We rent cleaning equipment to hospitals, schools and offices, and need a self-driving robot that fogs rooms with disinfectant.
Units travel by van, are handled by strangers, come back scuffed and go out again the next day.

1. We need 300 a year, at a middle price.
2. It finds its own way between furniture, and passes and turns in a 600 mm gap.
3. It stands upright in a van under 1,500 mm, and weighs at most 50 kg empty, for two people to lift.
4. It carries 16 kg (16 L) of water-based disinfectant, including mild chlorine types.
5. It makes at least 2.5 L/h of fog for 3 h on one charge. The fog leaves above 1.1 m, to all sides.
6. It drives at 0.7 m/s or more, climbs 1:12 ramps and crosses 5 mm door strips, also on floors damp from its own fog.
7. If power fails it stops within 0.5 m on the level and holds on a 1:12 ramp. One person can still push it out of the way. An emergency stop is within reach.
8. Staff use a touch panel centred 0.8 to 1.1 m above the floor. A push of 100 N on it, straight back, neither tips the robot nor bends anything.
9. No leak may reach the electrics. One person can lift the liquid container off for rinsing, even with liquid in it, without a spill.
10. It fits our docks: two sprung contacts on the centre line, 96 and 116 mm above the floor, 29.2 V, 5 A.
11. One fitter with hand tools can change the battery, the sensors and any damaged outer panel, with the robot on its wheels.
12. The maker is a small equipment builder working in sheet metal and plastics. This volume won't pay for steel moulds, and there is little time for hand fitting.

The designer's answer:

**1. The brief in newtons**

I allow 48 kg empty and 64 kg full: 471 N and 628 N. A 1:12 ramp pulls back with 628/12 = 52 N. Starting on it at 0.2 m/s² adds 64 × 0.2 = 13 N, so the drive needs 65 N. For rental handling I add three cases: a van bump that throws loose items up at 2 g, a 100 N pull on any cover, and 30 N on a fog outlet's mouth.

**2. A round base, so that it can turn where it fits**

A square base 477 mm wide has a 675 mm diagonal and would jam in the 600 mm gap. A round one of 477 mm turns on the spot. Two drive wheels stand on its centre line, 370 mm apart, with four castors round them.

**3. Sprung drive wheels between the castors**

At the foot of a ramp the trailing castors bridge the corner, and the floor drops up to 6.4 mm below the drive wheels. Rigid wheels would hang in the air there. Each wheel therefore slides on two 12 mm guides, with 8 mm of stroke each way.

- Two springs a side give 58 N each. With 30 N of wheel and carrier, the tyres press with 292 N. That is 62% of the empty weight, so the castors keep their share.
- At a damp friction of 0.4 the grip is 117 N, and still 82 N with the wheels 6.4 mm down.
- The tyre's middle is 45 mm outside the guides. The bushes are 72 mm apart. At a friction of 0.2 they would jam only below 2 × 0.2 × 45 = 18 mm.

**4. Hub motors with a brake inside**

Geared motors with belts or couplings would take room from the battery. Bought 160 mm hub-motor wheels need none. The 65 N asks 65 × 0.08 / 2 = 2.6 N m a wheel, against 4.7 N m rated.

A spring-applied 3 N m brake in each wheel closes when its current goes. Together they give 2 × 3 / 0.08 = 75 N. A latching button in the rear cover lifts them for pushing and cuts the drives.

**5. Fog without heat**

Boiling 2.5 L/h takes about 1.8 kW, or 5.4 kWh in 3 h: a battery seven times the size of this one. Six ultrasonic discs make 3 L/h from 160 W.

They lie in a basin under the tank. A sealed 60 mm fan pushes the fog up a duct through the tank's middle into a 75 mm mast. Four outlets at right angles rise by 16°, so condensate runs back.

**6. The tank on top**

A tank under the deck would lower the weight, but would need a pump and would have to be dragged out past the electronics. On top it feeds by gravity and lifts off to the rear.

- It turns 8° out of a three-stud bayonet. The studs are also its feet.
- Full, it is about 18 kg. A handle welded to each side takes 18 × 9.8 / 2 = 88 N.
- Its valve lies inside and shuts by a spring as the tank rises.
- In the basin, a float on a lever holds the level. Float, rod and nuts weigh about 0.4 N; the arms of 76 and 30 mm make that 1 N at the valve, against 0.7 N of spring.

**7. A way out for leaks**

If the valve leaks, a standpipe spills into a drip tray below the basin. The tray's only drain is a sump hole, with a hose inside a rigid pipe to the floor. The drum's three leads end in sealed plugs of different coding, on a raised shelf of that tray. Leads to the upper half pass the deck in two grommets; those for the screen rise inside the column, outside the wet path. Wheel leads have a bend to follow the suspension.

HDPE, PP, PVC, 316 steel and FKM meet the liquid. The hoses are polyurethane, the standpipe's flap valve is silicone and the valve spring 304.

**8. The push on the panel**

With the rear castors' wheels swung forward, the robot would tip about a line 135 mm behind the centre. Without ballast, its weight is about 0.15 m ahead of that line: 441 × 0.15 / 0.946 = 70 N. Larger castor spacing would leave the round outline. A steel heel instead catches it 229 mm back, 8 mm off the floor. Once it has leaned on to the heel, its weight is about 0.22 m ahead of the tip and the panel's middle 0.97 m up: 441 × 0.22 / 0.97 = 100 N.

That leaves no margin, and at the panel's top edge it is only 95 N. So 3 kg of steel sits on the front of the battery guard, 0.35 m ahead of the heel's tip. At the top edge it adds 29 × 0.35 / 1.02 = 10 N, which makes 105 N.

A folded 3 mm steel spine carries the screen. With the push at the panel's top edge, it sees 100 N × 636 mm over 453 mm³ above its foot, or 140 MPa, against 235. The screen bracket is weaker. At its screws, 100 N × 248 mm over 80 mm³ is about 310 MPa, past the yield of the spine's steel. A 4 mm sheet would leave the screen's leads no play behind it, so the bracket stays 3 mm thick and is made of S355: 310 MPa against 355.

**9. Battery and dock**

At 2.5 L/h the robot draws about 246 − 160 × (1 − 2.5/3) = 219 W. A 25.6 V, 30 Ah lithium iron phosphate pack holds 768 Wh and suits the dock's 29.2 V. A tenth is kept back to release the brakes. Two plated brass bars at the rear meet the dock.

**10. Panels for a hard life**

One-piece moulded sides would need costly tools, and one scuff would scrap the lot. Four covers are cut from flat 3 mm ABS and bent. Front cover and front skirt slide on as one unit, held by four screws reached through the lidar's slot. Behind them the battery guard and camera bracket have two thumb screws each, and the guard brings the ballast with it, 3.7 kg in all; the pack then lifts 52 mm and draws out forward.

**Making**

- Steel plates, bridges, spine and brackets: laser-cut and folded. No tools, and a change costs little.
- Wheel and upper blocks: milled 6061 aluminium, for the bush and guide fits.
- Tank and lower drum: rotomoulded HDPE, 4 mm, with rounded corners and taper. This gives the hollow tank and its duct without a seam to weld.
- Shoulder, column shells, skirts, slot liner, ring carrier, drip tray: vacuum-formed and routed. Each needs taper.
- Covers, light ring, window: laser-cut flat, bent hot over a drum.
- Valve parts, collar, hub and sockets: turned. Mast and outlets: sawn pipe.
- Ballast: sawn from steel bar, its edges rounded to clear the guard's bend, drilled and tapped. Tank handles: routed from 15 mm HDPE sheet and welded on.
- Bought: wheels, castors, battery, driver, computer, lidar, cameras, screen, atomizer, fan.

**Assembly**

1. Castors on their bridges, then contacts, battery tray, guides, posts and wheels on the base plate.
2. Electronics shelves, power board, overflow pipe, side and rear covers, rear skirt, heel, slot liner.
3. Deck with light ring, rear camera, spine and mist board.
4. Shoulder, front shell with screen, drip tray.
5. Lower drum, complete with fog generator and leak-tested; its plugs and grille; back shell.
6. From the front: lidar, battery, guard with its ballast, camera, front cover.
7. Tank, then mast.

For rinsing, the mast pulls out of the tank's duct first, then the tank comes off.

**Check against the brief**

1. Price: not costed.
2. 600 mm gap: met, 477 mm. Navigation to be tested.
3. Height: met, 1,336 mm at the outlet tips. Mass: 48 kg estimated, before grips and contact strip, so to be weighed. Lifting: missed, since there are no grips. Two must be bolted to the frame, and it has to be worked out where hands can reach it: the lidar's slot is only 32 mm high, and the light ring's carrier covers the deck's edge. The tank's handles are not for this: two people would put 48 × 9.8 / 2 = 235 N on each, not 88 N, and a turn of 8° frees the tank and drops the robot. A label on them must say so.
4. 16 L: met, but only about 0.5 L short of the brim. Life in chlorine to be tested, the 304 spring and the polyurethane hose first.
5. Run time: 768 × 0.9 / 219 = 3.2 h at 2.5 L/h, met on paper with a new pack, but by only 5% on an estimated draw, which has to be measured, and a worn one will fall short; at full fog only 2.8 h. Does the buyer want 3 h from a pack worn to 80%? That takes 36 Ah: 1.4 kg more, which leaves 0.3 kg for grips and contact strip, and a pack a fifth larger, for which the battery's bay must grow. Outlet height: met, 1,324 mm, to four sides. Output at the outlets to be tested, since some fog condenses on the way.
6. Speed: met, 0.8 m/s. Damp ramp: to be tested, since 82 N of grip at the worst place against 65 N leaves 17 N for rolling drag. Starts at 0.5 m/s² would need 52 + 32 = 84 N, so the motor driver holds them to 0.2 m/s². In reverse the heel clears the foot of a ramp by a few tenths of a millimetre, also to be tested. Door strip: a full robot's front castors need an estimated 145 N, and 29 × 0.75 = 22 N more under the ballast, since a 50 mm wheel meets the strip at a slope of 0.75. A dry floor gives about 205 N; a damp one gives 117 N, so a standing start there is missed and the driving program gives it a run-up, to be tested: 0.3 m/s, the limit near people, brings 2.9 J; the lift takes 1 J, and the knock on the strip some more.
7. Stop: met, 0.8² × 64 / (2 × 75) = 0.27 m on the level, ballast included. Ramp: met, 75 N against 52 N; stopping downhill takes about 0.9 m. Pushing: met while the reserve lasts; a flat robot needs its charging lead, or one person pushing it against the brakes' 75 N. That push must be at the shoulder, and a label there says so: at the panel about as much leans an empty robot on to its heel. Emergency stop: missed, since at 0.4 m it is below the 0.6 m of IEC 60204-1. It must go higher, on the column, as a flatter type: this one needs 47 mm behind its panel, and the column is 34 mm deep. Its place beside the spine has to be worked out.
8. Panel height: met, 946 mm. Tipping: about 105 N at the panel's top edge when empty, but on an estimated centre of weight, so it is still to be tested, with the tank off as well. Before the heel holds it, the robot leans back about 5°: the buyer must say whether that counts as tipping, and if so the castors must stand further out, under a larger round base that still turns in the 600 mm gap, since a lower heel would strike the foot of a ramp. Bending: met by the bracket, 310 MPa against 355; to be tested for the base plate's 36 mm neck, which carries the heel, and to be worked out for the deck behind the spine's foot.
9. Leaks: missed at the drain hose's outer end, which lies beyond the tray and needs a gutter into it. Hose and gutter have to be laid out together, since the hose passes only 2 mm over the tray's rim. Leaks under the basin drain away, to be tested with water. Lifting off: the valve shuts itself and the tank has two handles, but full it is about 18 kg, so to be tested, and the handles' welds with it.
10. Dock: met for place, 96 and 116 mm. The contacts lie 6.5 mm inside the cover, so the reach of the dock's springs is to be tested.
11. Battery, lidar, front camera and front cover: met, from the front; the battery's power plug is undone behind the rear service panel, its data lead from the front, over the pack, where the reach is to be tested. Shoulder and light ring: only after all that stands on them is off, for the ring even the deck, so one fitter has to try it. Column shells: after mast and tank, but the front one's lowest screws lie close to the drum, and a short key must be tried there. Side and rear covers: missed, since the rear skirt's screws are underneath and the robot must be raised. That skirt must be split, each piece sliding on with its cover as in front, but with screws from outside at its foot: they must tie covers and liner to the base plate. Rear camera: to be tested.
12. Tooling: met, no steel moulds. Fitting time not costed.

There is no sprung bumper. A full robot at 0.8 m/s brings 20 J to the shoulder's rim, or to the skirt if the obstacle is low. Both must be tested. The robot slows to 0.3 m/s near people. A soft contact strip round both must also cut the drives; its thickness, its gap for the dock and its circuit have to be worked out.

My three handling cases aren't shown yet. Only its O-ring holds the mast down in a van bump. That grip, the covers' bonded blocks and the outlets' cemented joints need sums and tests before release, and a van strap needs a place to bear.

The model that follows doesn't yet have the higher emergency stop, the contact strip, the gutter, the grips, a place for the van strap or the split rear skirt. These hold up its release, and so does the driving program until it is tested. The labels at the shoulder and on the tank's handles aren't in it either, and must be on before a robot goes out.

design.py (build123d, millimetres) builds the pieces and their assembly, and ends with product, the parts list, where each made piece names the folder of its shop programs. Its other words: bodies: what moves as one, the first standing still; joins: how the copies of a body hold; joints: a tree, each at 0 in the pose drawn; stops: copies that meet at the end of a range; followers: pushed along until they touch; rolls: how it runs on the floor; springs: their two ends; cables: drawn only; order: each copy with the way it comes from, and how far; show: about six seconds of the product at work; along: threaded on before the wire is fixed; carries: the load of its use; yearly: how many are made in a year; spec: the ratings, loads, sizes and flows of such a product; drives: what moves each axis; tools: tool points with their payload. Part 1 of 5:

FILE: design.py
"""Mobile disinfection spray robot: hub-motor base, ultrasonic fog generator, tank, mast and screen column."""
import functools
import itertools
import math

from build123d import *

# The front is -y. A bearing is an angle about z, from the front toward +x.

ON_BASE = (Align.CENTER, Align.CENTER, Align.MIN)
UNDER_TOP = (Align.CENTER, Align.CENTER, Align.MAX)
WALL = 3  # covers, shells and shoulder
SEAM = 0.8  # gap between two covers
CLEAR = {3: 3.4, 4: 4.5, 5: 5.5, 6: 6.6}  # clearance holes
CLINCH_NUT = {3: (4.2, 6.3, 1.5), 4: (5.4, 7.9, 2), 5: (6.4, 8.7, 2), 6: (8.7, 11, 4)}  # hole, body, height
CLINCH_STANDOFF = {3: 4.2, 4: 7.1}  # hole and body
INSERT_D, INSERT_L = 5, 8  # M4 heat-set insert; those in the drum are as long as its wall is thick
TAPPING_PILOT, TAPPING_CLEAR, SCREW_PAD = 2.7, 4, (12, 6)  # for 3.5 mm tapping screws, which bite into a pad bonded behind the wall
WASHER, SPRING_WASHER = (6.4, 12, 1.6), (4.1, 7.6, 0.9)  # ISO 7089 M6; DIN 127 M4, pressed flat
LEAD_IN = 0.5  # chamfer on bores, spigots and shaft ends
PRESS = 0.09  # oversize of bushes and plugs
END_THREAD = 16  # M6, in the ends of posts and guides


def sin(degrees):
    return math.sin(math.radians(degrees))


def cos(degrees):
    return math.cos(math.radians(degrees))


def tan(degrees):
    return math.tan(math.radians(degrees))


def polar(radius, bearing, z=0):
    return Vector(radius * sin(bearing), -radius * cos(bearing), z)


def ring_of(radius, bearings):
    return [tuple(polar(radius, a))[:2] for a in bearings]


def both_sides(*bearings):
    return [side * a for a in bearings for side in (-1, 1)]


def pairs(*points):
    """Each point and its twin at -x."""
    return [(side * x, y) for x, y in points for side in (-1, 1)]


def mirrored(points):
    """A whole outline from its half at +x."""
    return [*points, *[(-x, y) for x, y in points[::-1]]]


def both_ends(points):
    """Each point at the rear and its twin at the front."""
    return [*points, *[(-x, -y) for x, y in points]]


def fours(x, y, centre=(0, 0)):
    return [(centre[0] + i * x, centre[1] + j * y) for i in (-1, 1) for j in (-1, 1)]


def facing(radius, bearing, z, lean=0):
    """A plane on a round wall: its normal points outward and up by lean, its y axis up the wall."""
    return Plane(polar(radius, bearing, z), (cos(bearing), sin(bearing), 0), polar(cos(lean), bearing, sin(lean)))


# ---- Frame
BASE_R, BASE_Z, BASE_T = 221, 25, 5
BASE_TOP = BASE_Z + BASE_T
DECK_R, DECK_Z, DECK_T = 228, 280, 4
DECK_TOP = DECK_Z + DECK_T
POST_D, POST_X, POST_Y = 20, 140, 88
POSTS = fours(POST_X, POST_Y)
SPRAYER_POST_D, SPRAYER_POST_R = 16, 155
DOWEL_POSTS = ring_of(SPRAYER_POST_R, (-90, 30, 150))  # their screws hold the shoulder, and their washers locate the drum
DRUM_POSTS = ring_of(SPRAYER_POST_R, (-150, -30, 90))
DECK_GROMMETS = pairs((30, 92))
DECK_GROMMET = (30, 24, 35, 32)  # hole, bore, upper and lower flange
PIPE_AT, PIPE_D, PIPE_WALL, PIPE_HOLE, PIPE_TOP = (114, 84), 16, 1.5, 17, DECK_TOP + 6  # the overflow's way to the floor, past all electrics
HOSE_GROMMET = (20, 15, 26, 22)  # grips the pipe in the base plate

# ---- Drive wheels and suspension
WHEEL_D, WHEEL_W, TRACK = 160, 45, 370
AXLE_Z = WHEEL_D / 2
AXLE_D, AXLE_FLATS, AXLE_PLAY, AXLE_END = 16, 14, 0.1, 125
MOTOR_SHAFT, MOTOR_BEARING, STATOR, MAGNETS, RIM_D = 20, (37, 9), (106, 20), (116, 22), 126  # diameters and widths
STATOR_BORE, STATOR_WEB, BRAKE, BRAKE_DISC_T, BRAKE_GAP = 66, 4, (64, 12), 2, 0.2  # the brake lies inside the stator, and is drawn released
WHEEL_WELL = (158, 70)  # inner x and half length of the notch
STROKE = 8  # each way
BLOCK_W, BLOCK_L, BLOCK_H, BLOCK_Z, BLOCK_CORNER = 28, 112, 85, 42, 4  # its bushes lie 72 apart, against the wheel's overhang of 45
BLOCK_NOTCH, BLOCK_SADDLE = 56, 44.5  # width and floor of the gap between its two towers
BLOCK_TOP = BLOCK_Z + BLOCK_H
AXLE_CAP = (BLOCK_W, 48, 8)
AXLE_SCREW_Y = 15
GUIDE_D, GUIDE_Y, GUIDE_PLAY, GUIDE_SUNK = 12, 42, 0.05, 3
GUIDE_FOOT, TOMMY_HOLE, TOMMY_SUNK = 2, 4, 24  # its pocket in the base plate; the cross hole that holds it against its screws, under the stop sleeve
GUIDES = fours(POST_X, GUIDE_Y)
BUSH_D, BUSH_BORE, BUSH_L, BUSH_FLANGE, BUSH_FLANGE_T = 14, 12.07, 15, 20, 1  # the bore is E10 once pressed in
BUFFER_D, BUFFER_T = 19, 3  # a rubber washer at each end of the stroke
UPPER_BLOCK_Z, UPPER_BLOCK_T, POST_PLAY = 195, 12, 0.5
SLEEVE_D, SLEEVE_BORE, SLEEVE_FLANGE, SLEEVE_FLANGE_T = 19, 12.5, 27, 3
SLEEVE_L = UPPER_BLOCK_Z - (BLOCK_TOP + BUSH_FLANGE_T + STROKE + BUFFER_T)
SPRING_D, SPRING_WIRE, SPRING_COILS, SPRING_FREE = 26, 2.5, 9, 82  # 3.4 N/mm, 58 N as fitted: the tyres take 62% of the dry weight, 46% of the full
SPRING_FITTED = UPPER_BLOCK_Z - SLEEVE_FLANGE_T - BLOCK_TOP

# ---- Castors and their bridges
CASTOR_X, CASTOR_Y = 72, 158
CASTORS = fours(CASTOR_X, CASTOR_Y)
CASTOR_D, CASTOR_W, CASTOR_H, CASTOR_TRAIL = 50, 20, 70, 23
CASTOR_PLATE, CASTOR_PITCH, CASTOR_T, CASTOR_RACE, CASTOR_RACE_H, CASTOR_HUB = 60, 48, 2, 40, 8, 25
CASTOR_WELL = 108  # 5.5 clear of the tyre as it swivels
CASTOR_BOLTS = [p for side in (-1, 1) for p in fours(CASTOR_PITCH / 2, CASTOR_PITCH / 2, (side * CASTOR_X, CASTOR_Y))]
BRIDGE_T, BRIDGE_LEG_X, BRIDGE_FOOT_X = 4, 126, 154
BRIDGE_TOP = CASTOR_H + BRIDGE_T
BRIDGE_OUTLINE = [(BRIDGE_FOOT_X, 112), (BRIDGE_FOOT_X, 154), (112, 154), (112, 182), (100, 194), (27, 194), (27, 220)]
BRIDGE_SCREWS = pairs((146, 121), (146, 138))
BRIDGE_PROP = (0, 172)
BRIDGE_MOUNTS = pairs((18, 200))  # camera bracket in front, contact block behind
HEEL_W, HEEL_T, HEEL_Y, HEEL_DROP = 30, 5, (122, 188, 230), 16
HEEL_SCREWS, HEEL_HOLE = [(0, 130), (0, 144)], 9  # the hole takes the head of the prop's screw

# ---- Battery, shelves and electronics
SHEET_T, FOAM_T, FOAM_GAP = 2, 6, 4  # the foam is squeezed by a third
BATTERY, BATTERY_Y, BATTERY_PLAY = (200, 160, 120), -22, 0.5
BATTERY_Z = BASE_TOP + SHEET_T
BATTERY_TOP = BATTERY_Z + BATTERY[2]
BATTERY_LEADS, BATTERY_DATA = pairs((4, 46)), (30, 40)
BATTERY_GRIP, BATTERY_GRIP_Z, BATTERY_LIFT = (90, 24, 16), 88, 52  # with front cover, camera and guard off, the pack lifts and draws out over the bridge
TRAY_W, TRAY_LIP, TRAY_BACK_W = 232, 22, 180
SIDE_STOP = (5.3, 10, 20)  # bore, diameter and height of the spacers that hold the pack sideways
TRAY_SCREWS = fours((BATTERY[0] + SIDE_STOP[1]) / 2 + BATTERY_PLAY, 30, (0, -38))
PAD, PAD_CORNER = (172, 112), 6
PAD_Y, GUARD_TOE, GUARD_BACK = -40, -127, 22  # the guard's plate ends ahead of the pack's leads
GUARD_TOP = BATTERY_TOP + FOAM_GAP + SHEET_T
GUARD_ARM_X, GUARD_ARM_W, TONGUE, TONGUE_SLOT = 72, 36, (20, 7), (21, 5)  # its two arms hook into the tray's back wall; width and length, width and height
BALLAST, BALLAST_EDGE, BALLAST_SCREW = (80, 50, 96), 3, (25, 115)  # 3 kg on the guard's front, against tipping; x and height of its screws, whose heads lie in the pack's front grip
THUMB_SCREW, THUMB_HEAD, THUMB_COLLAR = (4, 8), (16, 3.5), (8, 6)  # DIN 464
SHELF_OUTLINE, SHELF_LIP = [(90, 74), (90, 188)], 12
SHELF_POSTS, SHELF_RISE = pairs((80, 120), (30, 181)), (10, 40)
SHELF_Z = (BRIDGE_TOP + SHELF_RISE[0], BRIDGE_TOP + sum(SHELF_RISE) + SHEET_T)
BOARD_T, BOARD_CORNER, BOARD_HOLE = 1.6, 3, 3.2
POWER_BOARD, POWER_BOARD_HOLES, POWER_BOARD_STANDOFF = (176, 104), [*fours(82, 46), (-18, 46)], 50
POWER_BOARD_AT = (0, 134, SHELF_Z[1] + SHEET_T + POWER_BOARD_STANDOFF)  # its fuses and the battery's plug stand just behind the service panel
POWER_PLUGS = {"drive": (-68, 45), "sprayer": (-42, 45), "battery": (-2, 45), "switch": (38, 45), "charger": (78, 32), "socket": (78, 16),
               "pilot": (80, 5), "computer": (78, -7), "screen": (78, -22), "stop": (-19, -9), "enable": (-19, -17), "release": (26, -13), "brakes": (26, -22), "data": (-60, -44)}
HEADER_H = {"battery": 16, "drive": 11, "sprayer": 11, "charger": 11, "socket": 11, "supply": 11, "boost": 11,  # XT60 and XT30
            "switch": 11, "pilot": 6, "brakes": 6, "level": 6}  # JST VH and PH; the others are XH, 7 high. Only headers of the same voltage and duty are alike
MIST_BOARD, MIST_BOARD_HOLES, MIST_BOARD_STANDOFF = (104, 72), fours(46, 30), 12
MIST_BOARD_AT = (-74, -22, DECK_Z + MIST_BOARD_STANDOFF)
MIST_PLUGS = {"fan": (-28, 28), "supply": (12, 28), "data": (32, 28), "boost": (42, 4), "bar": (30, -28), "level": (12, -28), "ring": (-28, -28)}
UNIT_Y, UNIT_FLANGE, UNIT_SCREWS = 130, 3, fours(66, 34)
DRIVER, COMPUTER, BOOST = (120, 86, 30), (120, 86, 36), (110, 74, 32)
BOOST_AT, BOOST_SCREWS = (82, -14), fours(61, 28)
PLUG_DEEP, PLUG_OUT = 6, 5
BEND_DIAMETERS, OVER_BOARD, OVER_MIST_BOARD, OVER_PLUG = 3.3, 209, 327, 18  # the cables' bend radius, and the heights at which they cross
PLUGS = {"Signal plug": (9, 6), "Supply plug": (7, 8), "Enable plug": (12, 5), "Power plug": (16, 9), "Motor plug": (20, 8), "Boost plug": (13, 10)}  # a section for each voltage and duty
PLUG_KINDS = {"computer supply": "Supply plug", "screen supply": "Supply plug", "driver enable": "Enable plug", "driver supply": "Power plug", "boost in": "Power plug",
              "driver left wheel": "Motor plug", "driver right wheel": "Motor plug", "boost out": "Boost plug"}  # all others carry signals, at 5 V or less
CAMERA, CAMERA_AT, CAMERA_SCREW_X = (90, 25, 25), (0, -186, 196), 22  # the middle of its back
CAMERA_BRACKET_W, CAMERA_FOOT = 56, 22
REAR_CAMERA_AT, REAR_CAMERA_MOUNTS = (0, 186, 239), pairs((18, 172))  # under the deck; it looks out through the lidar's slot, at the dock and the floor
CONTACT_BLOCK, CONTACT_FOOT, CONTACT_FACE_Y = (54, 14, 54), (30, 8), 222  # its upright; depth and height of its foot
CONTACT, CONTACT_SUNK, CONTACT_PLAY, CONTACT_Z, CONTACT_SCREW_X = (48, 14, 6), 3, 0.2, (96, 116), 17
CONTACT_STUD, CONTACT_STUD_HOLE = (15, 6), 9  # body and thread of the brass stud that takes the lug; it passes free through the block
SOCKET_THREAD, SOCKET_HOLE, SOCKET_FLANGE, SOCKET_TAIL, SOCKET_NUT = 16, 16.2, (20, 4), 19, (19, 3)  # M12 panel sockets, IEC 61076-2-101 and -111
ROUND_PLUG_THREAD = (12, 8)  # diameter and length
ROUND_PLUGS = {"fan": (15, 40), "level": (20, 47), "atomizer": (15, 40)}  # the level switch's is wired on after its lead has passed the basin's floor
CODINGS = {"fan": "B-coded, 4 pins, 4 A", "level": "A-coded, 4 pins, 4 A", "atomizer": "L-coded, 4 pins, 16 A", "charging": "T-coded, 4 pins, 12 A"}  # no plug enters another's socket
LIDAR_AT, LIDAR_D, LIDAR_BASE_H, LIDAR_HEAD_H, LIDAR_SCREWS = (0, -150), 66, 27, 24, fours(17, 17)
LIDAR_PLATE = [(26, -174), (26, -146), (50, -146), (50, -122)]  # screwed up to the deck from below
LIDAR_MOUNTS, LIDAR_HEAD_HOLE, LIDAR_DROP = pairs((42, -135)), 7, 30  # with front cover, lid and camera off, it drops and draws out forward

# ---- Skirt and lower covers
SKIRT_R, SKIRT_Z, SKIRT_CORNER, SKIRT_DRAFT = 231.8, BASE_Z - WALL, 7, 1.2
SKIRT_FLANGE_R = 204
SKIRT_FRONT_Z, SKIRT_SIDE_Z = 68, 48
SKIRT_RAMP = (62, 78)  # bearings between which the top edge falls
SEAM_BEARING, JOG_BEARING, JOG_Z = 55, 57.5, 178
REAR_SEAM_BEARING = 122.5  # with the rear skirt off, the side and rear covers draw off outward
SKIRT_SPACER, SPACER_SLOT = (4.5, 8, 5.4), (30, 8.6)  # front cover and front skirt are one unit, which slides on to the base plate by these
COVER_R, COVER_TOP = 231.5, 222
BROW_BEARING, BROW_Z = 17, 232
WINDOW_OUTLINE = [(0, 216), (5, 216), (10, 216), (12.2, 215), (13.2, 210), (12.2, 200), (9.5, 186), (5.2, 172), (0, 167)]  # bearing, height
PANE_BEARING, PANE_Z, PANE_T = 16, (158, 222), 2
COVER_BLOCK, COVER_BLOCK_R = (20, 16, 56), 214.5  # bonded inside
SIDE_BLOCKS = (63, 117)
COVER_BLOCKS = {  # bearings of the low and of the high blocks
    "Front cover": (both_sides(10, 52), both_sides(24, 51)), "Left cover": [list(SIDE_BLOCKS)] * 2,
    "Right cover": [[-a for a in SIDE_BLOCKS]] * 2, "Rear cover": (both_sides(128, 170), both_sides(141))}
LOW_BLOCKS, HIGH_BLOCKS = ([a for rows in COVER_BLOCKS.values() for a in rows[k]] for k in (0, 1))
FRONT_LOW_BLOCKS, REAR_LOW_BLOCKS = ([a for a in LOW_BLOCKS if (abs(a) > SEAM_BEARING) == rear] for rear in (False, True))  # over each skirt
HATCH_BEARING, HATCH_Z, HATCH_LAP, HATCH_T = 22, (140, 208), 14, 2  # service opening at the rear
CONTACT_WINDOW = (7.5, (84, 128))  # half angle, heights
CHARGE_SOCKET = facing(COVER_R, 148, 110)  # for charging without the dock
RELEASE = facing(COVER_R, 211, 185)  # the button that lifts the brakes for pushing by hand

# ---- Lidar slot and light ring
LINER_R, LINER_Z = 228.2, 218
LINER_FRONT = 216  # the liner clears the window pane
ISLAND, ISLAND_Y, ISLAND_H, ISLAND_DRAFT = (200, 130), 92, 33, 8  # hides the cables
ISLAND_SLOT = (96, 32)
LINER_NOTCH, LID, LID_T = (120, -110), (200, -100), 2  # width and rear edge of the lidar's way out, and of the lid over it
CARRIER_Z, CARRIER_WALL_R, CARRIER_BORE, CARRIER_DRAFT = 254, 223, 196, 3
CARRIER_SCREWS = ring_of(206, range(30, 360, 60))
RING_R, RING_Z, RING_TOP = 237.5, CARRIER_Z + WALL, 280.2
LED_STRIP, RING_LED_Z = (10, 2), 263  # width, thickness
RING_LEAD_BEARING, DECK_NOTCH = -75, 16

# ---- Shoulder
SHOULDER_OUTLINE = [(238.5, 281), (236.2, 365), (233, 448)]  # radius, height
SHOULDER_Z = SHOULDER_OUTLINE[0][1]
NOSE_R, NOSE_Z = SHOULDER_OUTLINE[-1]
LEDGE_R, LEDGE_Z, LEDGE_BORE = 185.5, 368, 118  # the lower drum stands here
CREASE_R, EDGE_R = 7, 4
NOSE_EDGE_R = 3.5  # the sheet rounds the edge under the column
SHOULDER_RAILS = (244, 214, 178)  # radii of the three curves that carry the sloping top
SHOULDER_ROWS = [  # bearing and height on each of the three curves
    ((0, 520), (0, 530), (0, 530)),
    ((14, 505), (22, 513), (21, 513)),
    ((19, 478), (30, 480), (27, 478)),
    ((22, 448), (34, 448), (31, 446)),
    ((27, 422), (38, 424), (36, 420)),
    ((35, 397), (43, 403), (43, 398)),
    ((45, 377), (50, 389), (50, 386)),
    ((58, 363), (61, 379), (61, 382)),
    ((75, 353), (76, 372), (76, 381)),
    ((95, 348), (95, 369), (95, 381)),
    ((120, 347), (120, 368), (120, 381)),
    ((150, 347), (150, 368), (150, 381)),
    ((180, 347), (180, 368), (180, 381))]
SPEAKER_BEARINGS, SPEAKER_Z, SPEAKER_LEAN = both_sides(44), 327, 1.6
SPEAKER_HOLE, SPEAKER_PITCH, SPEAKER_ROWS = 2.5, 6, 6
SPEAKER_D, SPEAKER_DEEP, SPEAKER_CONE, SPEAKER_GASKET_T = 50, 18, 42, 5
CONSOLE = facing(210, 180, 368, 63)  # flat for the two buttons
STOP_X, STOP_HOLE, SWITCH_X, SWITCH_HOLE = 19, 22.5, -21, 19.25
DRIP_R, DRIP_RIM_R, DRIP_DEEP, DRIP_T, DRIP_DRAFT = 115, 135, 20, 2, 5
DRIP_BACK, DRIP_CORNER = 84, 20  # behind the pan lies a shelf, level with the rim
DRIP_SOCKETS = {"fan": (-28, 98), "level": (0, 98), "atomizer": (28, 98)}  # on the shelf
DRIP_SCREWS = ring_of(127, (60, 180, 300))  # the rim and the ledge's screws are bedded in non-setting sealant
OVERFLOW_AT, SUMP_D, SUMP_DEEP = (64, 56), 36, 4  # the pan's only hole, whose lip lies below its floor
OVERFLOW_END = 170  # the hose slides in its pipe, so that it can be pushed into the tray before that is lowered

# ---- Screen column: a slice of a cone, with a bevelled edge all round
COLUMN_LEAN = 3.8  # its back leaves the tank room to lift off
COLUMN_DEEP, NAPE_R = 34, 40  # front face to back face; where the back bends into the head
COLUMN_Z = NOSE_Z + SEAM
COLUMN_EDGE = [  # half width, y and height of the line where the front and back shells meet
    (139, -168, 410), (123, -179, 448), (105, -187, 500), (94, -189, 545), (84, -188, 610), (78, -186, 690), (83, -179, 776),
    (98, -163, 864), (107, -140, 930), (106, -120, 980), (101, -110, 1005), (87, -104, 1021), (62, -102, 1026), (30, -102, 1027), (0, -102, 1027)]
BEVEL_FULLNESS = (1.35, 1.3, 1.14, 1.06)  # the front bevel is steeper in the lowest rows, where it runs into the shoulder
FRONT_BEVEL = [(-5, -1.2), (0, 5.4), (9, 16.5), (28, 36)]  # inward, forward
BACK_BEVEL = [(-5, 1.2), (0, -6.2), (10, -20.4), (22, -35.4)]
SEAM_BEAD = [(0.6, 1.7), (3.5, 5.5), (3.5, -7.4), (0.6, -3.3)]  # a sponge profile, stuck in the front shell's lip; the back shell squeezes it by a quarter
SCREEN_LEAN, CHIN_SLOPE = 21, 45
SCREEN = facing(146, 0, 946, SCREEN_LEAN)  # the face of the glass
SCREEN_GLASS, SCREEN_PICTURE, SCREEN_BODY = (190, 112, 1.5), (154, 86), (166, 98, 20)
SCREEN_SCREWS = fours(24, 30)
SCREEN_GASKET, SCREEN_GASKET_HOLE, SCREEN_GASKET_CORNER, SCREEN_GAP = (188, 110, 1), (168, 102), 4, 0.7  # foam behind the glass, squeezed by 30%
HEAD_STANDOFFS, HEAD_STANDOFF_L = pairs((22, 4)), 8
HEAD_DEEP = SCREEN_BODY[2] + HEAD_STANDOFF_L + WALL
BAR_Z, BAR_W, BAR_LAP, BAR_T = (462, 778), 15, 4, 6
SPINE_W, SPINE_DEEP, SPINE_T, SPINE_Z = 76, 17, 3, (304, 774)  # spine and foot bear a push of 100 N on the screen
SHELL_BLOCK, SHELL_BLOCK_MITRE = (12, 16, 11.5), 6.5  # width, height, depth
SPINE_SUNK = 16  # front face to the spine's web
SHELL_BLOCK_X, SHELL_BLOCK_Z = 24, (494, 622, 750)
SPINE_STANDOFF_Z, SPINE_STANDOFF_L = (570, 645, 720), COLUMN_DEEP - WALL - SPINE_SUNK
BAR_LED_Z = (474, 770)
NOSE_SLOT = mirrored([(26, -201), (33, -198.5), (40, -198.5), (40, -221.5)])  # passes over the spine, its standoffs and its three leads
FOOT_W, FOOT_T, FOOT_BEND, FOOT_TOP = 62, 8, 10, 362
FOOT_OUTLINE = [(28, -174), (28, -150), (62, -150), (62, -203), (FOOT_W / 2, -203), (FOOT_W / 2, -240)]  # its wings spread the load into the deck
FOOT_SCREWS = pairs((24, 314), (24, 352))  # x and height
FOOT_BOLTS, FOOT_NOTCH = pairs((50, -194), (50, -160)), 18  # the ring carrier is notched round the front two
BRACKET_W, BRACKET_T, BRACKET_Z, BRACKET_TOP = 62, 3, 730, 40  # takes a push on the screen to the spine

# ---- Lower drum
ROTO_WALL, ROTO_R = 4, 6
DRUM_R, DRUM_TOP_R, DRUM_TOP = 184, 182.4, 542
DRUM_OPENING = 138  # radius
TANK_Z = 537
LAND_R, LAND_Z, TANK_PLAY = 141, TANK_Z - 2.5, 1.5  # the land lies inside the tank's seat
GASKET_R, GASKET_T, GASKET_GROOVE = (116, 121), 5, 1  # semi-closed EPDM sponge, 5 kPa: the empty tank's weight squeezes it by 30%
LOCK_R, LOCK_BEARINGS, LOCK_TURN = 132, (0, 110, 250), 8  # the tank's bayonet, uneven so that it goes on one way only
LOCK_FLANGE, LOCK_NECK, LOCK_HEAD, LOCK_PLAY, LOCK_LEAD_IN = (16, 2), 8, (16, 9.5), 0.5, 0.8  # diameters and heights of a stud, which is also a foot
LOCK_RAMP = 1.5  # the cone on its head draws the tank down as it turns

# ---- Basin, fog generator and drain
BASIN, BASIN_CORNER, BASIN_Z, BASIN_DRAFT = (190, 160), 40, 392, 2
ATOMIZER, ATOMIZER_AT, ATOMIZER_STUD = (70, 120, 28), (20, -8), 20
ATOMIZER_FLATS, FLATS_PLAY = 18, 0.3  # the stud's two flats clock it, and with it the float lever, in the basin's floor
STANDPIPE_AT, STANDPIPE_H, STANDPIPE_D, STANDPIPE_BORE = (70, 30), 85, 14, 10  # the basin's overflow into the drip tray, 27 under the air way's sill
STANDPIPE_THREAD, STANDPIPE_ROOT, STANDPIPE_SPIGOT = 16, 13.6, (13, 6)
STANDPIPE_SEAT, STANDPIPE_RELIEF = 1.5, 3  # a plain collar centres its seal
DUCKBILL, DUCKBILL_WALL = (12.7, 18), 1.2  # bore and length; it keeps the fog in
BAFFLE_W, BAFFLE_T, BAFFLE_H, BAFFLE_SCREW = 60, 1, 106, (20, 14)
LEVEL_AT, LEVEL_THREAD, LEVEL_H, LEVEL_FLOATS = (-62, -50), 10, 84, (42, 64)
DRAIN_BEARING, DRAIN_R, DRAIN_Z, DRAIN_THREAD = -135, 78, 394, 16  # the basin drains through a coupling in the drum's own wall
ELBOW_D, ELBOW_L = 13, 20
DRAIN_AT, OUTLET_THREAD = ring_of(DRAIN_R, [DRAIN_BEARING])[0], 12
HOSE_D, HOSE_BORE, HOSE_BEND, HOSE_SOCKET = 8, 5.5, 24, 12
SEAL_T, SEAL_GAP, STUD_L, BULKHEAD_NUT_H = 1.5, 1.2, 15, 5  # the flat seals are squeezed by a fifth
FAN_Z, FAN_SIDE, FAN_T, FAN_PITCH, FAN_BORE = 492, 60, 25, 50, 57
AIR_DUCT, AIR_POCKET, AIR_POCKET_CORNER = (108, 72, 20), (72, 66, 16), 6  # leads the air up the outside of the basin
AIR_SLOT, AIR_SLOT_UP, AIR_DUCT_SCREW_X = (72, 20), 23, 47  # above the blower's axis: its sill is 54 above the liquid
DEFLECTOR_DEEP, DEFLECTOR_SPAN = 16, (-14, 43)  # turns the air down again, to the fog
AIR_WINDOW, GRILLE, GRILLE_Z, GRILLE_T = (120, 130), (156, 140), 465, 2  # the hand's way to the blower and the drum's plugs

# ---- Tank
TANK_R, TANK_TOP_R, TANK_TOP = 165, 168.5, 764
DUCT_R, DUCT_TOP_R, DUCT_STOCK = 48, 44.5, 1.3  # the duct's mouth is moulded under size and bored
TANK_SEAM_Z, TANK_SEAM = TANK_TOP - ROTO_R, (1, 0.3)  # width and depth of the line where its mould parts
HANDLE, HANDLE_R, HANDLE_Z = (100, 130, 15), 220, 690  # its inner part is cut away along the tank's wall; its reach from the robot's axis
HANDLE_SLOT, HANDLE_BAR, HANDLE_EDGE = (30, 100), 16, 4  # the hand's slot, and the bar outside it

# ---- Filler, tank valve and float
FILLER_AT, FILLER_THREAD, FILLER_PITCH, FILLER_BORE, FILLER_FLANGE = (112, 0), 52, 4, 42, 64
FILLER_SPIGOT, FILLER_H, CAP_D, CAP_H, CAP_ROOF, CAP_VENT = 48, 20, 64, 17, 3, 1.5
CAP_THREAD_L, FLUTES, FLUTE_D, FLUTE_DEEP, FLUTE_L = 6, 12, 10, 2.5, 12  # it is free after two and a half turns
STRAINER, STRAINER_SUNK = (38, 60), 4
VALVE_AT = ring_of(66, [90 - LOCK_TURN / 2])[0]  # over the lever all through the bayonet's turn
VALVE_D, VALVE_L, VALVE_FLANGE, VALVE_FLANGE_T, VALVE_HOLE = 20, 31, 26, 3, 20.5  # stands inside the tank, and shuts by its spring when that is lifted
VALVE_CHAMBER, VALVE_PORT, VALVE_VENT, VALVE_LIFT, VALVE_SPARE = 12, 5, 3, 3.5, 1
GLAND_THREAD, GLAND_L, GLAND_HEAD, GLAND_BORE, GLAND_LIP = 14, 13, (22, 3), 7, 0.5  # its tip is the valve's seat
NEEDLE_D, NEEDLE_HEAD, NEEDLE_STEM, NEEDLE_L, NEEDLE_POCKET = 11.4, 10, 3, 24, (6.5, 8)
VALVE_PAD, VALVE_PAD_TIGHT = (10, 2), 0.3
VALVE_SPRING_D, VALVE_SPRING_WIRE, VALVE_SPRING_COILS, VALVE_SPRING_FREE = 6, 0.4, 14, 17  # 0.4 N shut and 0.7 N open
LEVER_X, LEVER_H, LEVER_W, LEVER_PLAY, LEVER_SWING, LEVER_PIN, LEVER_HOLE = 36, 18, 20, 2.5, 16, 4, 4.2  # the pivot stands LEVER_H above its bracket's floor
LEVER_BRACKET, LEVER_EAR = (-21, 5), 6  # its ends, from the pivot; its ears' height above that
ADJUSTER, ADJUSTER_HEAD, ADJUSTER_TRAVEL = (5, 16), (20, 4), 3  # its head lifts the needle; it is set from the tank's seat, and falls 4 past the shut needle
THIN_NUT = {5: (8, 2.5), 8: (13, 4)}  # ISO 4035: across flats, height
FLOAT_ARM, FLOAT_ROD, FLOAT_ROD_L = 76, 8, 50  # float, rod and lever lift the needle with 1.1 N
FLOAT_D, FLOAT_H, FLOAT_THREAD = 50, 40, 11  # lets it shut with about 33 mm of liquid over the discs; the thread sets the level

# ---- Mast and outlets
COLLAR_D, COLLAR_H = 130, 12
COLLAR_SPIGOT, COLLAR_SPIGOT_L, COLLAR_SOCKET, ORING_CORD, ORING_SQUEEZE = 88.6, 32, 36, 3, 0.35  # a soft ring, greased
MAST_D, MAST_WALL = 75, 2.5
MAST_Z = TANK_TOP + COLLAR_H - COLLAR_SOCKET
HUB_D, HUB_Z, HUB_H = 81, 1254, 55
HUB_SOCKET, HUB_BORE, HUB_ROOF = 12, 58, 4
CEMENT_PLAY = 0.1
OUTLET_BEARINGS, OUTLET_RISE, OUTLET_Z = (40, 130, 220, 310), 16, 1273  # the axes meet the mast's at that height
SOCKET_D, SOCKET_FROM, SOCKET_TO, SOCKET_FLOOR = 30, 36, 66, 8
TUBE_D, TUBE_WALL, TUBE_TO = 25, 2, 184


def column_r(z):
    """Radius of the column's front face at that height."""
    return NOSE_R - (z - NOSE_Z) * tan(COLUMN_LEAN)


def on_column(z, sunk=0):
    """A plane parallel to the column's front, that far behind it."""
    return facing(column_r(z) - sunk / cos(COLUMN_LEAN), 0, z, COLUMN_LEAN)


def on_outlet(bearing, distance):
    return facing(0, bearing, OUTLET_Z, OUTLET_RISE).offset(distance)


# ======== Shapes that several pieces use

def bores(points, d, z=0, depth=2000):
    """Upright holes, as one tool: from z upward, or through all."""
    with BuildPart() as tool:
        with Locations(*[(x, y, z) for x, y in points]):
            Cylinder(d / 2, depth, align=ON_BASE if depth < 2000 else Align.CENTER)
    return tool.part


def turned(*outline):
    """A body of revolution about z, from (diameter, z) corners."""
    with BuildPart() as body:
        with BuildSketch(Plane.XZ):
            Polygon(*[(d / 2, z) for d, z in outline], align=None)
        revolve(axis=Axis.Z)
    return body.part


def rounded_section(corners):
    """A flat outline from (x, y, corner radius)."""
    with BuildSketch() as section:
        Polygon(*[c[:2] for c in corners], align=None)
        for x, y, radius in corners:
            if radius:
                fillet(section.vertices().sort_by_distance((x, y, 0))[0], radius)
    return section.sketch


def revolved(section, inset=0):
    """A body of revolution about z from its section; with an inset, the room inside a wall of that thickness."""
    with BuildPart() as body:
        with BuildSketch(Plane.XZ):
            add(section)
            if inset:
                offset(amount=-inset)
        revolve(axis=Axis.Z)
    return body.part


def folded(corners, thickness, radius=None):
    """The section of a bent sheet, from the corners of its middle line. Inside, each bend has that radius, or one of one thickness."""
    points, outline, radius = [Vector(c) for c in corners], [], radius or thickness
    ways = [(b - a).normalized() for a, b in zip(points, points[1:])]
    for side in (1, -1):
        for p, u, v in list(zip(points, [ways[0], *ways], [*ways, ways[-1]]))[::side]:
            corner = p + Vector(-(u + v).Y, (u + v).X) * (side * thickness / 2 / (1 + u.dot(v)))
            outline.append((corner.X, corner.Y, 0 if u is v else radius + thickness * (u.cross(v).Z * side < 0)))
    return rounded_section(outline)


def curved_wall(radius, thickness, heights, bearings):
    """Part of a tube's wall, between two heights and two bearings."""
    with BuildPart() as wall:
        with BuildSketch(Plane((0, 0, 0), polar(1, bearings[0]), polar(1, bearings[0] - 90))):
            with Locations((radius - thickness / 2, sum(heights) / 2)):
                Rectangle(thickness, heights[1] - heights[0])
        revolve(axis=Axis.Z, revolution_arc=bearings[1] - bearings[0])
    return wall.part


def radial_cutter(bearing, outline):
    """A cutter whose flanks aim at the robot's axis. outline(at) draws it, with at(angle from the bearing, height) for each point."""
    with BuildPart() as cutter:
        for distance in (150, 260):
            with BuildSketch(facing(distance, bearing, 0)):
                add(outline(lambda angle, z: (distance * tan(angle), z)))
        loft(ruled=True)
    return cutter.part


def radial_window(bearing, corners):
    return radial_cutter(bearing, lambda at: Face(Wire.make_polygon([at(*c) for c in corners])))


def radial_square(bearing, half, heights):
    return radial_window(bearing, [(-half, heights[0]), (half, heights[0]), (half, heights[1]), (-half, heights[1])])


def sheet_through(rails, closed=False):
    """A smooth face through curves that have the same number of points."""
    first, steps = rails[0] + rails[0][:closed], [0]
    for a, b in zip(first, first[1:]):
        steps.append(steps[-1] + (b - a).length)
    return Shell.make_loft([Wire([Edge.make_spline(rail, periodic=closed, parameters=steps)]) for rail in rails]).face()


def parallel_sheet(face, distance, toward, closed=False, along=110, across=5):
    """The face moved along its normals, to the side that toward points to."""
    distance *= math.copysign(1, face.normal_at(0.5, 0.5).dot(Vector(toward)))
    grid = [[(i / along, j / (across - 1)) for i in range(along + (not closed))] for j in range(across)]
    return sheet_through([[face.position_at(u, v) + face.normal_at(u, v) * distance for u, v in row] for row in grid], closed)


def shared_edges(faces, others):
    return [e for f in faces for e in f.edges() if any(e.is_same(k) for g in others for k in g.edges())]


def wheel_wells(reach=BASE_R + 1):
    """What base plate and skirt leave open for the six wheels. The drive wheels' notches run out to that radius."""
    with BuildSketch() as wells:
        with Locations(*pairs((WHEEL_WELL[0] + 50, 0))):
            RectangleRounded(100, 2 * WHEEL_WELL[1], 6)
        Circle(reach, mode=Mode.INTERSECT)
        with Locations(*CASTORS):
            Circle(CASTOR_WELL / 2)
    return wells.sketch


# ======== Skirt and lower covers

def skirt_body(inset, top):
    """The pan that both skirts are cut from; with an inset, the room inside it."""
    section = rounded_section([(0, SKIRT_Z + inset, 0), (SKIRT_R - inset, SKIRT_Z + inset, SKIRT_CORNER - inset),
                               (SKIRT_R - inset + (top - SKIRT_Z - inset) * tan(SKIRT_DRAFT), top, 0), (0, top, 0)])
    return revolved(section)


def skirt_opening():
    with BuildSketch() as opening:
        add(wheel_wells(SKIRT_R - SKIRT_CORNER - 1))
        Circle(SKIRT_FLANGE_R)
        fillet([v for v in opening.vertices() if math.hypot(v.X, v.Y) > SKIRT_FLANGE_R + 10 and abs(abs(v.Y) - WHEEL_WELL[1]) < 0.01], 5.5)
    return opening.sketch


def skirt(bearings, blocks):
    with BuildPart() as part:
        add(skirt_body(0, SKIRT_FRONT_Z))
        add(skirt_body(WALL, SKIRT_FRONT_Z + 1), mode=Mode.SUBTRACT)
        extrude(skirt_opening(), SKIRT_FRONT_Z, dir=(0, 0, 1), mode=Mode.SUBTRACT)
        add(curved_wall(250, 60, (0, 100), bearings), mode=Mode.INTERSECT)
        add(bores(ring_of(COVER_BLOCK_R, blocks), CLEAR[4]), mode=Mode.SUBTRACT)
    return part.part


HALF_SEAM = math.degrees(SEAM / 2 / COVER_R)
FRONT_SKIRT_SPAN = (HALF_SEAM - SEAM_BEARING, SEAM_BEARING - HALF_SEAM)
FRONT_COVER_SPAN = (HALF_SEAM - JOG_BEARING, JOG_BEARING - HALF_SEAM)
REAR_SKIRT_SPAN = (SEAM_BEARING + HALF_SEAM, 360 - SEAM_BEARING - HALF_SEAM)
SIDE_COVER_SPAN = (SEAM_BEARING + HALF_SEAM, REAR_SEAM_BEARING - HALF_SEAM)
REAR_COVER_SPAN = (REAR_SEAM_BEARING + HALF_SEAM, 360 - REAR_SEAM_BEARING - HALF_SEAM)


def ramp(side, z_low, z_high, past):
    """The wedge over the skirt's falling edge on that side, reaching up or down to the height past."""
    half = side * (SKIRT_RAMP[1] - SKIRT_RAMP[0]) / 2
    return radial_window(side * sum(SKIRT_RAMP) / 2, [(-half, z_high), (half, z_low), (half, past), (-half, past)])


def make_front_skirt():
    return skirt(FRONT_SKIRT_SPAN, FRONT_LOW_BLOCKS)


def make_rear_skirt():
    with BuildPart() as part:
        add(skirt(REAR_SKIRT_SPAN, REAR_LOW_BLOCKS))
        add(curved_wall(250, 60, (SKIRT_SIDE_Z, 100), (SKIRT_RAMP[1], 360 - SKIRT_RAMP[1])), mode=Mode.SUBTRACT)
        add([ramp(side, SKIRT_SIDE_Z, SKIRT_FRONT_Z, 100) for side in (-1, 1)], mode=Mode.SUBTRACT)
    return part.part


def window_outline(at):
    points = WINDOW_OUTLINE + [(-a, z) for a, z in WINDOW_OUTLINE[-2::-1]]
    steps = list(itertools.accumulate((math.hypot(COVER_R * math.radians(b[0] - a[0]), b[1] - a[1]) for a, b in zip(points, points[1:])), initial=0))
    return Face(Wire([Edge.make_spline([at(*p) for p in points[:-1]], periodic=True, parameters=steps)]))


def brow_outline(at):
    rise = [(BROW_BEARING * k / 4, COVER_TOP + (BROW_Z - COVER_TOP) * (1 - (k / 4) ** 2)) for k in range(-4, 5)]
    curve = Edge.make_spline([at(*p) for p in rise], parameters=list(range(9)))
    return Face(Wire([curve, *Wire.make_polygon([at(*rise[-1]), at(BROW_BEARING, 250), at(-BROW_BEARING, 250), at(*rise[0])], close=False).edges()]))


def make_front_cover():
    with BuildPart() as part:
        add(curved_wall(COVER_R, WALL, (SKIRT_FRONT_Z + SEAM, BROW_Z + 1), FRONT_COVER_SPAN))
        for span in ((-90, -BROW_BEARING), (BROW_BEARING, 90)):
            add(curved_wall(250, 60, (COVER_TOP, 250), span), mode=Mode.SUBTRACT)
        for span in ((-90, HALF_SEAM - SEAM_BEARING), (SEAM_BEARING - HALF_SEAM, 90)):
            add(curved_wall(250, 60, (JOG_Z - SEAM, 250), span), mode=Mode.SUBTRACT)
        add([radial_cutter(0, brow_outline), radial_cutter(0, window_outline)], mode=Mode.SUBTRACT)
    return part.part


def side_cover(side):
    with BuildPart() as part:
        add(curved_wall(COVER_R, WALL, (SKIRT_SIDE_Z + SEAM, COVER_TOP), sorted(side * a for a in SIDE_COVER_SPAN)))
        add(curved_wall(250, 60, (0, JOG_Z), sorted((side * 40, side * (JOG_BEARING + HALF_SEAM)))), mode=Mode.SUBTRACT)
        add(curved_wall(250, 60, (0, SKIRT_FRONT_Z + SEAM), sorted((side * 40, side * SKIRT_RAMP[0]))), mode=Mode.SUBTRACT)
        add(ramp(side, SKIRT_SIDE_Z + SEAM, SKIRT_FRONT_Z + SEAM, 0), mode=Mode.SUBTRACT)
    return part.part


def make_left_cover():
    return side_cover(1)


def make_right_cover():
    return side_cover(-1)


HATCH_SCREWS = [(180 + side * (HATCH_BEARING + math.degrees(HATCH_LAP / 2 / COVER_R)), z) for side in (-1, 1) for z in HATCH_Z]


def make_rear_cover():
    with BuildPart() as part:
        add(curved_wall(COVER_R, WALL, (SKIRT_SIDE_Z + SEAM, COVER_TOP), REAR_COVER_SPAN))
        add([radial_square(180, HATCH_BEARING, HATCH_Z), radial_square(180, *CONTACT_WINDOW)], mode=Mode.SUBTRACT)
        with Locations(*[facing(COVER_R, a, z) for a, z in HATCH_SCREWS]):
            Cylinder(TAPPING_PILOT / 2, 20, mode=Mode.SUBTRACT)
        with Locations(CHARGE_SOCKET):
            Cylinder(SOCKET_HOLE / 2, 20, mode=Mode.SUBTRACT)
        with Locations(RELEASE):
            Cylinder(SWITCH_HOLE / 2, 20, mode=Mode.SUBTRACT)
    return part.part


def rear_panel(radius, thickness, half, heights, screws, screw_hole):
    """A curved lid at the rear, with screw holes at (bearing, height)."""
    with BuildPart() as part:
        add(curved_wall(radius + thickness, thickness, heights, (180 - half, 180 + half)))
        with Locations(*[facing(radius, a, z) for a, z in screws]):
            Cylinder(screw_hole / 2, 20, mode=Mode.SUBTRACT)
    return part.part


HATCH_HALF = HATCH_BEARING + math.degrees(HATCH_LAP / COVER_R)


def make_service_panel():
    return rear_panel(COVER_R, HATCH_T, HATCH_HALF, (HATCH_Z[0] - 8, HATCH_Z[1] + 8), HATCH_SCREWS, TAPPING_CLEAR)


def make_sensor_window():
    return curved_wall(COVER_R - WALL, PANE_T, PANE_Z, (-PANE_BEARING, PANE_BEARING))


# ======== Lidar slot and light ring

def liner_body(inset):
    """All that lies under the liner's top face, or under its lower face."""
    floor = LINER_Z + WALL - inset
    with BuildPart() as body:
        with Locations((0, 0, floor)):
            Cylinder(LINER_R + 20, 15 - inset, align=UNDER_TOP)
        with BuildSketch(Plane.XY.offset(floor)):
            with Locations((0, ISLAND_Y)):
                shrink = inset * (1 - sin(ISLAND_DRAFT)) / cos(ISLAND_DRAFT)
                RectangleRounded(ISLAND[0] - 2 * shrink, ISLAND[1] - 2 * shrink, 40 - shrink)
        extrude(amount=ISLAND_H, taper=ISLAND_DRAFT)
        fillet(body.edges().group_by(Axis.Z)[-1], 8 - inset)
        fillet(body.faces().filter_by(Axis.Z).sort_by(Axis.Z)[1].inner_wires()[0].edges(), 3 + inset)
    return body.part


def liner_outline():
    with BuildSketch() as outline:
        Circle(LINER_R)
        with Locations((0, -LINER_FRONT - 20)):
            Rectangle(300, 40, mode=Mode.SUBTRACT)
    return outline.sketch


def front_strip(wide, rear):
    """All of that width in front of that line."""
    with BuildSketch() as strip:
        with Locations((0, rear)):
            RectangleRounded(wide, LINER_R, 8, align=(Align.CENTER, Align.MAX))
    return strip.sketch


LINER_SCREWS = ring_of(COVER_BLOCK_R, HIGH_BLOCKS)  # turned with a short key, through the lidar's slot; the first two hold the lid as well
LINER_POST_HOLE = POST_D + 1


def make_slot_liner():
    with BuildPart() as part:
        add(liner_body(0))
        add(liner_body(WALL), mode=Mode.SUBTRACT)
        extrude(liner_outline() - front_strip(*LINER_NOTCH), 300, dir=(0, 0, 1), mode=Mode.INTERSECT)
        with BuildSketch():
            with Locations((0, ISLAND_Y)):
                SlotOverall(*ISLAND_SLOT)
        extrude(amount=300, mode=Mode.SUBTRACT)
        add([bores(POSTS, LINER_POST_HOLE), bores(LINER_SCREWS, CLEAR[4]), bores([PIPE_AT], PIPE_HOLE)], mode=Mode.SUBTRACT)
    return part.part


def make_liner_lid():
    with BuildPart() as part:
        with BuildSketch():
            add(liner_outline())
            add(front_strip(*LID), mode=Mode.INTERSECT)
            holes(LINER_SCREWS[:2], CLEAR[4])
        extrude(amount=LID_T)
    return part.part


def carrier_r(z):
    return CARRIER_WALL_R + (DECK_Z - z) * tan(CARRIER_DRAFT)


def carrier_body(inset):
    top, flange = DECK_Z - inset, RING_Z - inset
    section = rounded_section([(0, top, 0), (carrier_r(top) - inset, top, 5 - inset), (carrier_r(flange) - inset, flange, 3 + inset),
                               (RING_R + 20, flange, 0), (RING_R + 20, CARRIER_Z - 10, 0), (0, CARRIER_Z - 10, 0)])
    return revolved(section)


def make_ring_carrier():
    with BuildPart() as part:
        add(carrier_body(0))
        add(carrier_body(WALL), mode=Mode.SUBTRACT)
        Cylinder(RING_R, 1000, mode=Mode.INTERSECT)
        Cylinder(CARRIER_BORE, 1000, mode=Mode.SUBTRACT)
        add([bores(CARRIER_SCREWS, CLEAR[4]), bores(FOOT_BOLTS[:2], FOOT_NOTCH)], mode=Mode.SUBTRACT)
    return part.part


RING_SPAN = (HALF_SEAM - 180, 180 - HALF_SEAM)


def make_light_ring():
    return curved_wall(RING_R, WALL, (RING_Z, RING_TOP), RING_SPAN)


# ======== Shoulder

@functools.cache
def shoulder_top(inset):
    if inset:
        return parallel_sheet(shoulder_top(0), inset, (0, 0, -1), closed=True)
    rows = SHOULDER_ROWS + [[(-a, z) for a, z in row] for row in SHOULDER_ROWS[-2:0:-1]]
    return sheet_through([[polar(r, *row[k]) for row in rows] for k, r in enumerate(SHOULDER_RAILS)], closed=True)


@functools.cache
def shoulder_body(inset):
    """The shoulder as a solid that runs 12 past its rim; with an inset, the room under its skin."""
    (r0, z0), (r1, z1), (r2, z2) = SHOULDER_OUTLINE
    low, top = (r0 + 0.25 - inset, z0 - 12), (r2 - inset * (1 - tan(2.5)), z2 - inset)
    well = inset * tan(40)
    with BuildPart() as body:
        with BuildSketch(Plane.XZ) as section:
            with BuildLine():
                ThreePointArc(low, (r1 - inset, z1), top)
                Polyline(top, (NOSE_R - COLUMN_DEEP + well, top[1]), (LEDGE_R + well, LEDGE_Z - inset), (0, LEDGE_Z - inset), (0, low[1]), low)
            make_face()
            fillet(section.vertices().sort_by_distance((LEDGE_R, LEDGE_Z, 0))[0], 2 + inset)
        revolve(axis=Axis.Z)
        add(Solid.extrude(shoulder_top(inset), (0, 0, 200)), mode=Mode.SUBTRACT)
        slope = body.faces().filter_by(GeomType.BSPLINE)
        fillet(shared_edges(slope, body.faces().filter_by(GeomType.REVOLUTION)), CREASE_R - inset)
        slope = body.faces().filter_by(GeomType.BSPLINE).sort_by(SortBy.AREA)[-1:]
        fillet(shared_edges(slope, body.faces().filter_by(GeomType.CONE)), EDGE_R - inset)
        fillet(body.faces().filter_by(Plane.XY).sort_by(Axis.Z)[-1].edges(), NOSE_EDGE_R - inset)
        with Locations(CONSOLE.offset(-inset)):
            Box(160, 90, 30, align=ON_BASE, mode=Mode.SUBTRACT)
    return body.part


def on_speaker(bearing):
    """The shoulder's outer face at the middle of a speaker."""
    (r0, z0), (r1, z1), _ = SHOULDER_OUTLINE
    return facing(r0 + (r1 - r0) * (SPEAKER_Z - z0) / (z1 - z0) + 0.1, bearing, SPEAKER_Z, SPEAKER_LEAN)


SPEAKER_HOLES = [(x, y) for x in [SPEAKER_PITCH * (i - (SPEAKER_ROWS - 1) / 2) for i in range(SPEAKER_ROWS)]
                 for y in [SPEAKER_PITCH * (j - (SPEAKER_ROWS - 1) / 2) for j in range(SPEAKER_ROWS)] if math.hypot(x, y) < 3.2 * SPEAKER_PITCH]


def nose_slot():
    return rounded_section([(x, y, 3.2 * (y != NOSE_SLOT[0][1])) for x, y in NOSE_SLOT])

def make_shoulder():
    with BuildPart() as part:
        add(shoulder_body(0))
        add(shoulder_body(WALL), mode=Mode.SUBTRACT)
        split(bisect_by=Plane.XY.offset(SHOULDER_Z))
        add([bores([(0, 0)], 2 * LEDGE_BORE), bores(DOWEL_POSTS + DRUM_POSTS, CLEAR[6]), bores(DRIP_SCREWS, TAPPING_PILOT)], mode=Mode.SUBTRACT)
        with BuildSketch(Plane.XY.offset(NOSE_Z - WALL - 1)):
            add(nose_slot())
        extrude(amount=10, mode=Mode.SUBTRACT)
        with Locations(*[on_speaker(a).location * Pos(x, y) for a in SPEAKER_BEARINGS for x, y in SPEAKER_HOLES]):
            Cylinder(SPEAKER_HOLE / 2, 16, rotation=(0, 0, 30), mode=Mode.SUBTRACT)
        for x, d in ((STOP_X, STOP_HOLE), (SWITCH_X, SWITCH_HOLE)):
            with Locations(CONSOLE.location * Pos(x, 0)):
                Cylinder(d / 2, 4 * WALL, mode=Mode.SUBTRACT)
    return part.part


# ======== Screen column

def edge_rails(steps):
    """The column's edge, once for each (inward, forward) step."""
    half = [Vector(p) for p in COLUMN_EDGE]
    edge = half + [Vector(-p.X, p.Y, p.Z) for p in half[-2::-1]]
    ways = [(edge[min(k + 1, len(edge) - 1)] - p).normalized() + (p - edge[max(k - 1, 0)]).normalized() if 0 < k < len(edge) - 1
            else (edge[1] - p if k == 0 else p - edge[-2]) for k, p in enumerate(edge)]
    inward = [Vector(-w.Z, 0, w.X).normalized() for w in ways]
    full = [*BEVEL_FULLNESS, *[1] * (len(edge) - 2 * len(BEVEL_FULLNESS)), *BEVEL_FULLNESS[::-1]]
    return [[p + n * i + Vector(0, -f * (k if f > 0 else 1), 0) for p, n, k in zip(edge, inward, full)] for i, f in steps]


def column_outline(inward=0):
    """The column as seen from the front."""
    points = [(p.X, p.Z) for p in edge_rails([(inward, 0)])[0]]
    with BuildSketch() as outline:
        with BuildLine():
            Spline(points)
            Line(points[-1], points[0])
        make_face()
    return outline.sketch


def bevel(steps, inset):
    """What the bevel takes off, all round the edge."""
    face, forward = sheet_through(edge_rails(steps)), math.copysign(1, steps[-1][1])
    return Solid.extrude(parallel_sheet(face, inset, (0, forward, 0)) if inset else face, (0, -forward * 160, 0))


def column_cone(sunk):
    with BuildPart() as cone:
        with BuildSketch(Plane.XZ):
            Polygon((0, 420), *[(column_r(z) - sunk / cos(COLUMN_LEAN), z) for z in (420, 1060)], (0, 1060), align=None)
        revolve(axis=Axis.Z, revolution_arc=-180)
    return cone.part


@functools.cache
def front_body(inset, inward=-1):
    """All behind the front shell's outer face, or with an inset behind its inner face."""
    foot = SCREEN.from_local_coords((0, -SCREEN_GLASS[1] / 2 - 2, -SCREEN_GLASS[2] - SCREEN_GAP))
    up, chin = SCREEN.y_dir * 200, Vector(0, -cos(CHIN_SLOPE), -sin(CHIN_SLOPE)) * 100
    with BuildPart() as body:
        add(column_cone(inset))
        with BuildSketch(Plane.YZ):
            add(rounded_section([(p.Y, p.Z, CREASE_R * (p is foot)) for p in (foot, foot + up, foot + up + Vector(0, -200, 0), foot + chin)]))
            if inset:
                offset(amount=inset)
        extrude(amount=250, both=True, mode=Mode.SUBTRACT)
        add(bevel(FRONT_BEVEL, inset), mode=Mode.SUBTRACT)
        extrude(Plane.XZ * column_outline(inward), 300, dir=(0, -1, 0), mode=Mode.INTERSECT)
        front = [f for f in body.faces() if f.geom_type != GeomType.BSPLINE and f.normal_at().Y < -0.5]
        creases = shared_edges(front, body.faces().filter_by(GeomType.BSPLINE)) + list(body.edges().filter_by(GeomType.ELLIPSE))
        fillet(creases, CREASE_R - inset)
    return body.part


@functools.cache
def back_body(inset, inward=-1):
    """All in front of the back shell's outer face, or with an inset in front of its inner face."""
    with BuildPart() as hollow:
        add(column_cone(COLUMN_DEEP - inset))
        split(bisect_by=SCREEN.offset(inset - HEAD_DEEP), keep=Keep.BOTTOM)
    with BuildPart() as body:
        with Locations((0, -50, 425)):
            Box(320, 200, 620, align=(Align.CENTER, Align.MAX, Align.MIN))
        add([hollow.part, bevel(BACK_BEVEL, inset)], mode=Mode.SUBTRACT)
        extrude(Plane.XZ * column_outline(inward), 300, dir=(0, -1, 0), mode=Mode.INTERSECT)
        fillet(body.edges().filter_by(GeomType.ELLIPSE), NAPE_R + inset)
        back = [f for f in body.faces() if f.geom_type != GeomType.BSPLINE and f.normal_at().Y > 0.5]
        fillet(shared_edges(back, body.faces().filter_by(GeomType.BSPLINE).sort_by(SortBy.AREA)[-1:]), EDGE_R - inset)
    return body.part


def column_shell(body):
    with BuildPart() as part:
        add(body(0))
        add(body(WALL, -2), mode=Mode.SUBTRACT)
        extrude(Plane.XZ * column_outline(), 300, dir=(0, -1, 0), mode=Mode.INTERSECT)
        split(bisect_by=Plane.XY.offset(COLUMN_Z))
    return part.part


def front_openings():
    """The cut-outs for screen and light bar, as seen from the front."""
    behind = SCREEN.from_local_coords((0, 0, -SCREEN_GLASS[2] - SCREEN_GAP - WALL / 2))
    with BuildSketch() as openings:
        with Locations((0, behind.Z)):
            RectangleRounded(SCREEN_BODY[0] + 2, SCREEN_BODY[1] * cos(SCREEN_LEAN) + 3.5, 4)
        with Locations((0, sum(BAR_Z) / 2)):
            SlotOverall(BAR_Z[1] - BAR_Z[0] + 1.2, BAR_W + 0.4, rotation=90)
    return openings.sketch


def make_front_shell():
    with BuildPart() as part:
        add(column_shell(front_body))
        extrude(Plane.XZ * front_openings(), 300, dir=(0, -1, 0), mode=Mode.SUBTRACT)
    return part.part


BACK_SCREWS = [on_column(z, SPINE_SUNK).offset(-SPINE_STANDOFF_L - WALL) for z in SPINE_STANDOFF_Z] + [
    Plane(SCREEN.location * Pos(x, y, -HEAD_DEEP)) for x, y in HEAD_STANDOFFS]


def make_back_shell():
    with BuildPart() as part:
        add(column_shell(back_body))
        with Locations(*BACK_SCREWS):
            Cylinder(CLEAR[4] / 2, 4 * WALL, mode=Mode.SUBTRACT)
    return part.part


def make_seam_seal():
    with BuildPart() as part:
        loft([Face(Wire.make_polygon(corners)) for corners in zip(*edge_rails(SEAM_BEAD))])
        split(bisect_by=Plane.XY.offset(COLUMN_Z))
    return part.part


def make_screen_gasket():
    with BuildPart() as part:
        with BuildSketch():
            RectangleRounded(*SCREEN_GASKET[:2], SCREEN_GASKET_CORNER)
            RectangleRounded(*SCREEN_GASKET_HOLE, SCREEN_GASKET_CORNER, mode=Mode.SUBTRACT)
        extrude(amount=SCREEN_GASKET[2])
    return part.part


BAR_L = (BAR_Z[1] - BAR_Z[0]) / cos(COLUMN_LEAN)
BAR_FLANGE_T = 2.4


def make_light_bar_lens():
    with BuildPart() as part:
        with BuildSketch():
            SlotOverall(BAR_L + 2 * BAR_LAP, BAR_W + 2 * BAR_LAP, rotation=90)  # bonded behind the shell
        extrude(amount=-BAR_FLANGE_T)
        with BuildSketch():
            SlotOverall(BAR_L, BAR_W, rotation=90)
        extrude(amount=BAR_T - BAR_FLANGE_T)
    return part.part


# ======== Lower drum and tank

def basin_wall_y(z):
    return BASIN[1] / 2 - (LAND_Z - z) * tan(BASIN_DRAFT)
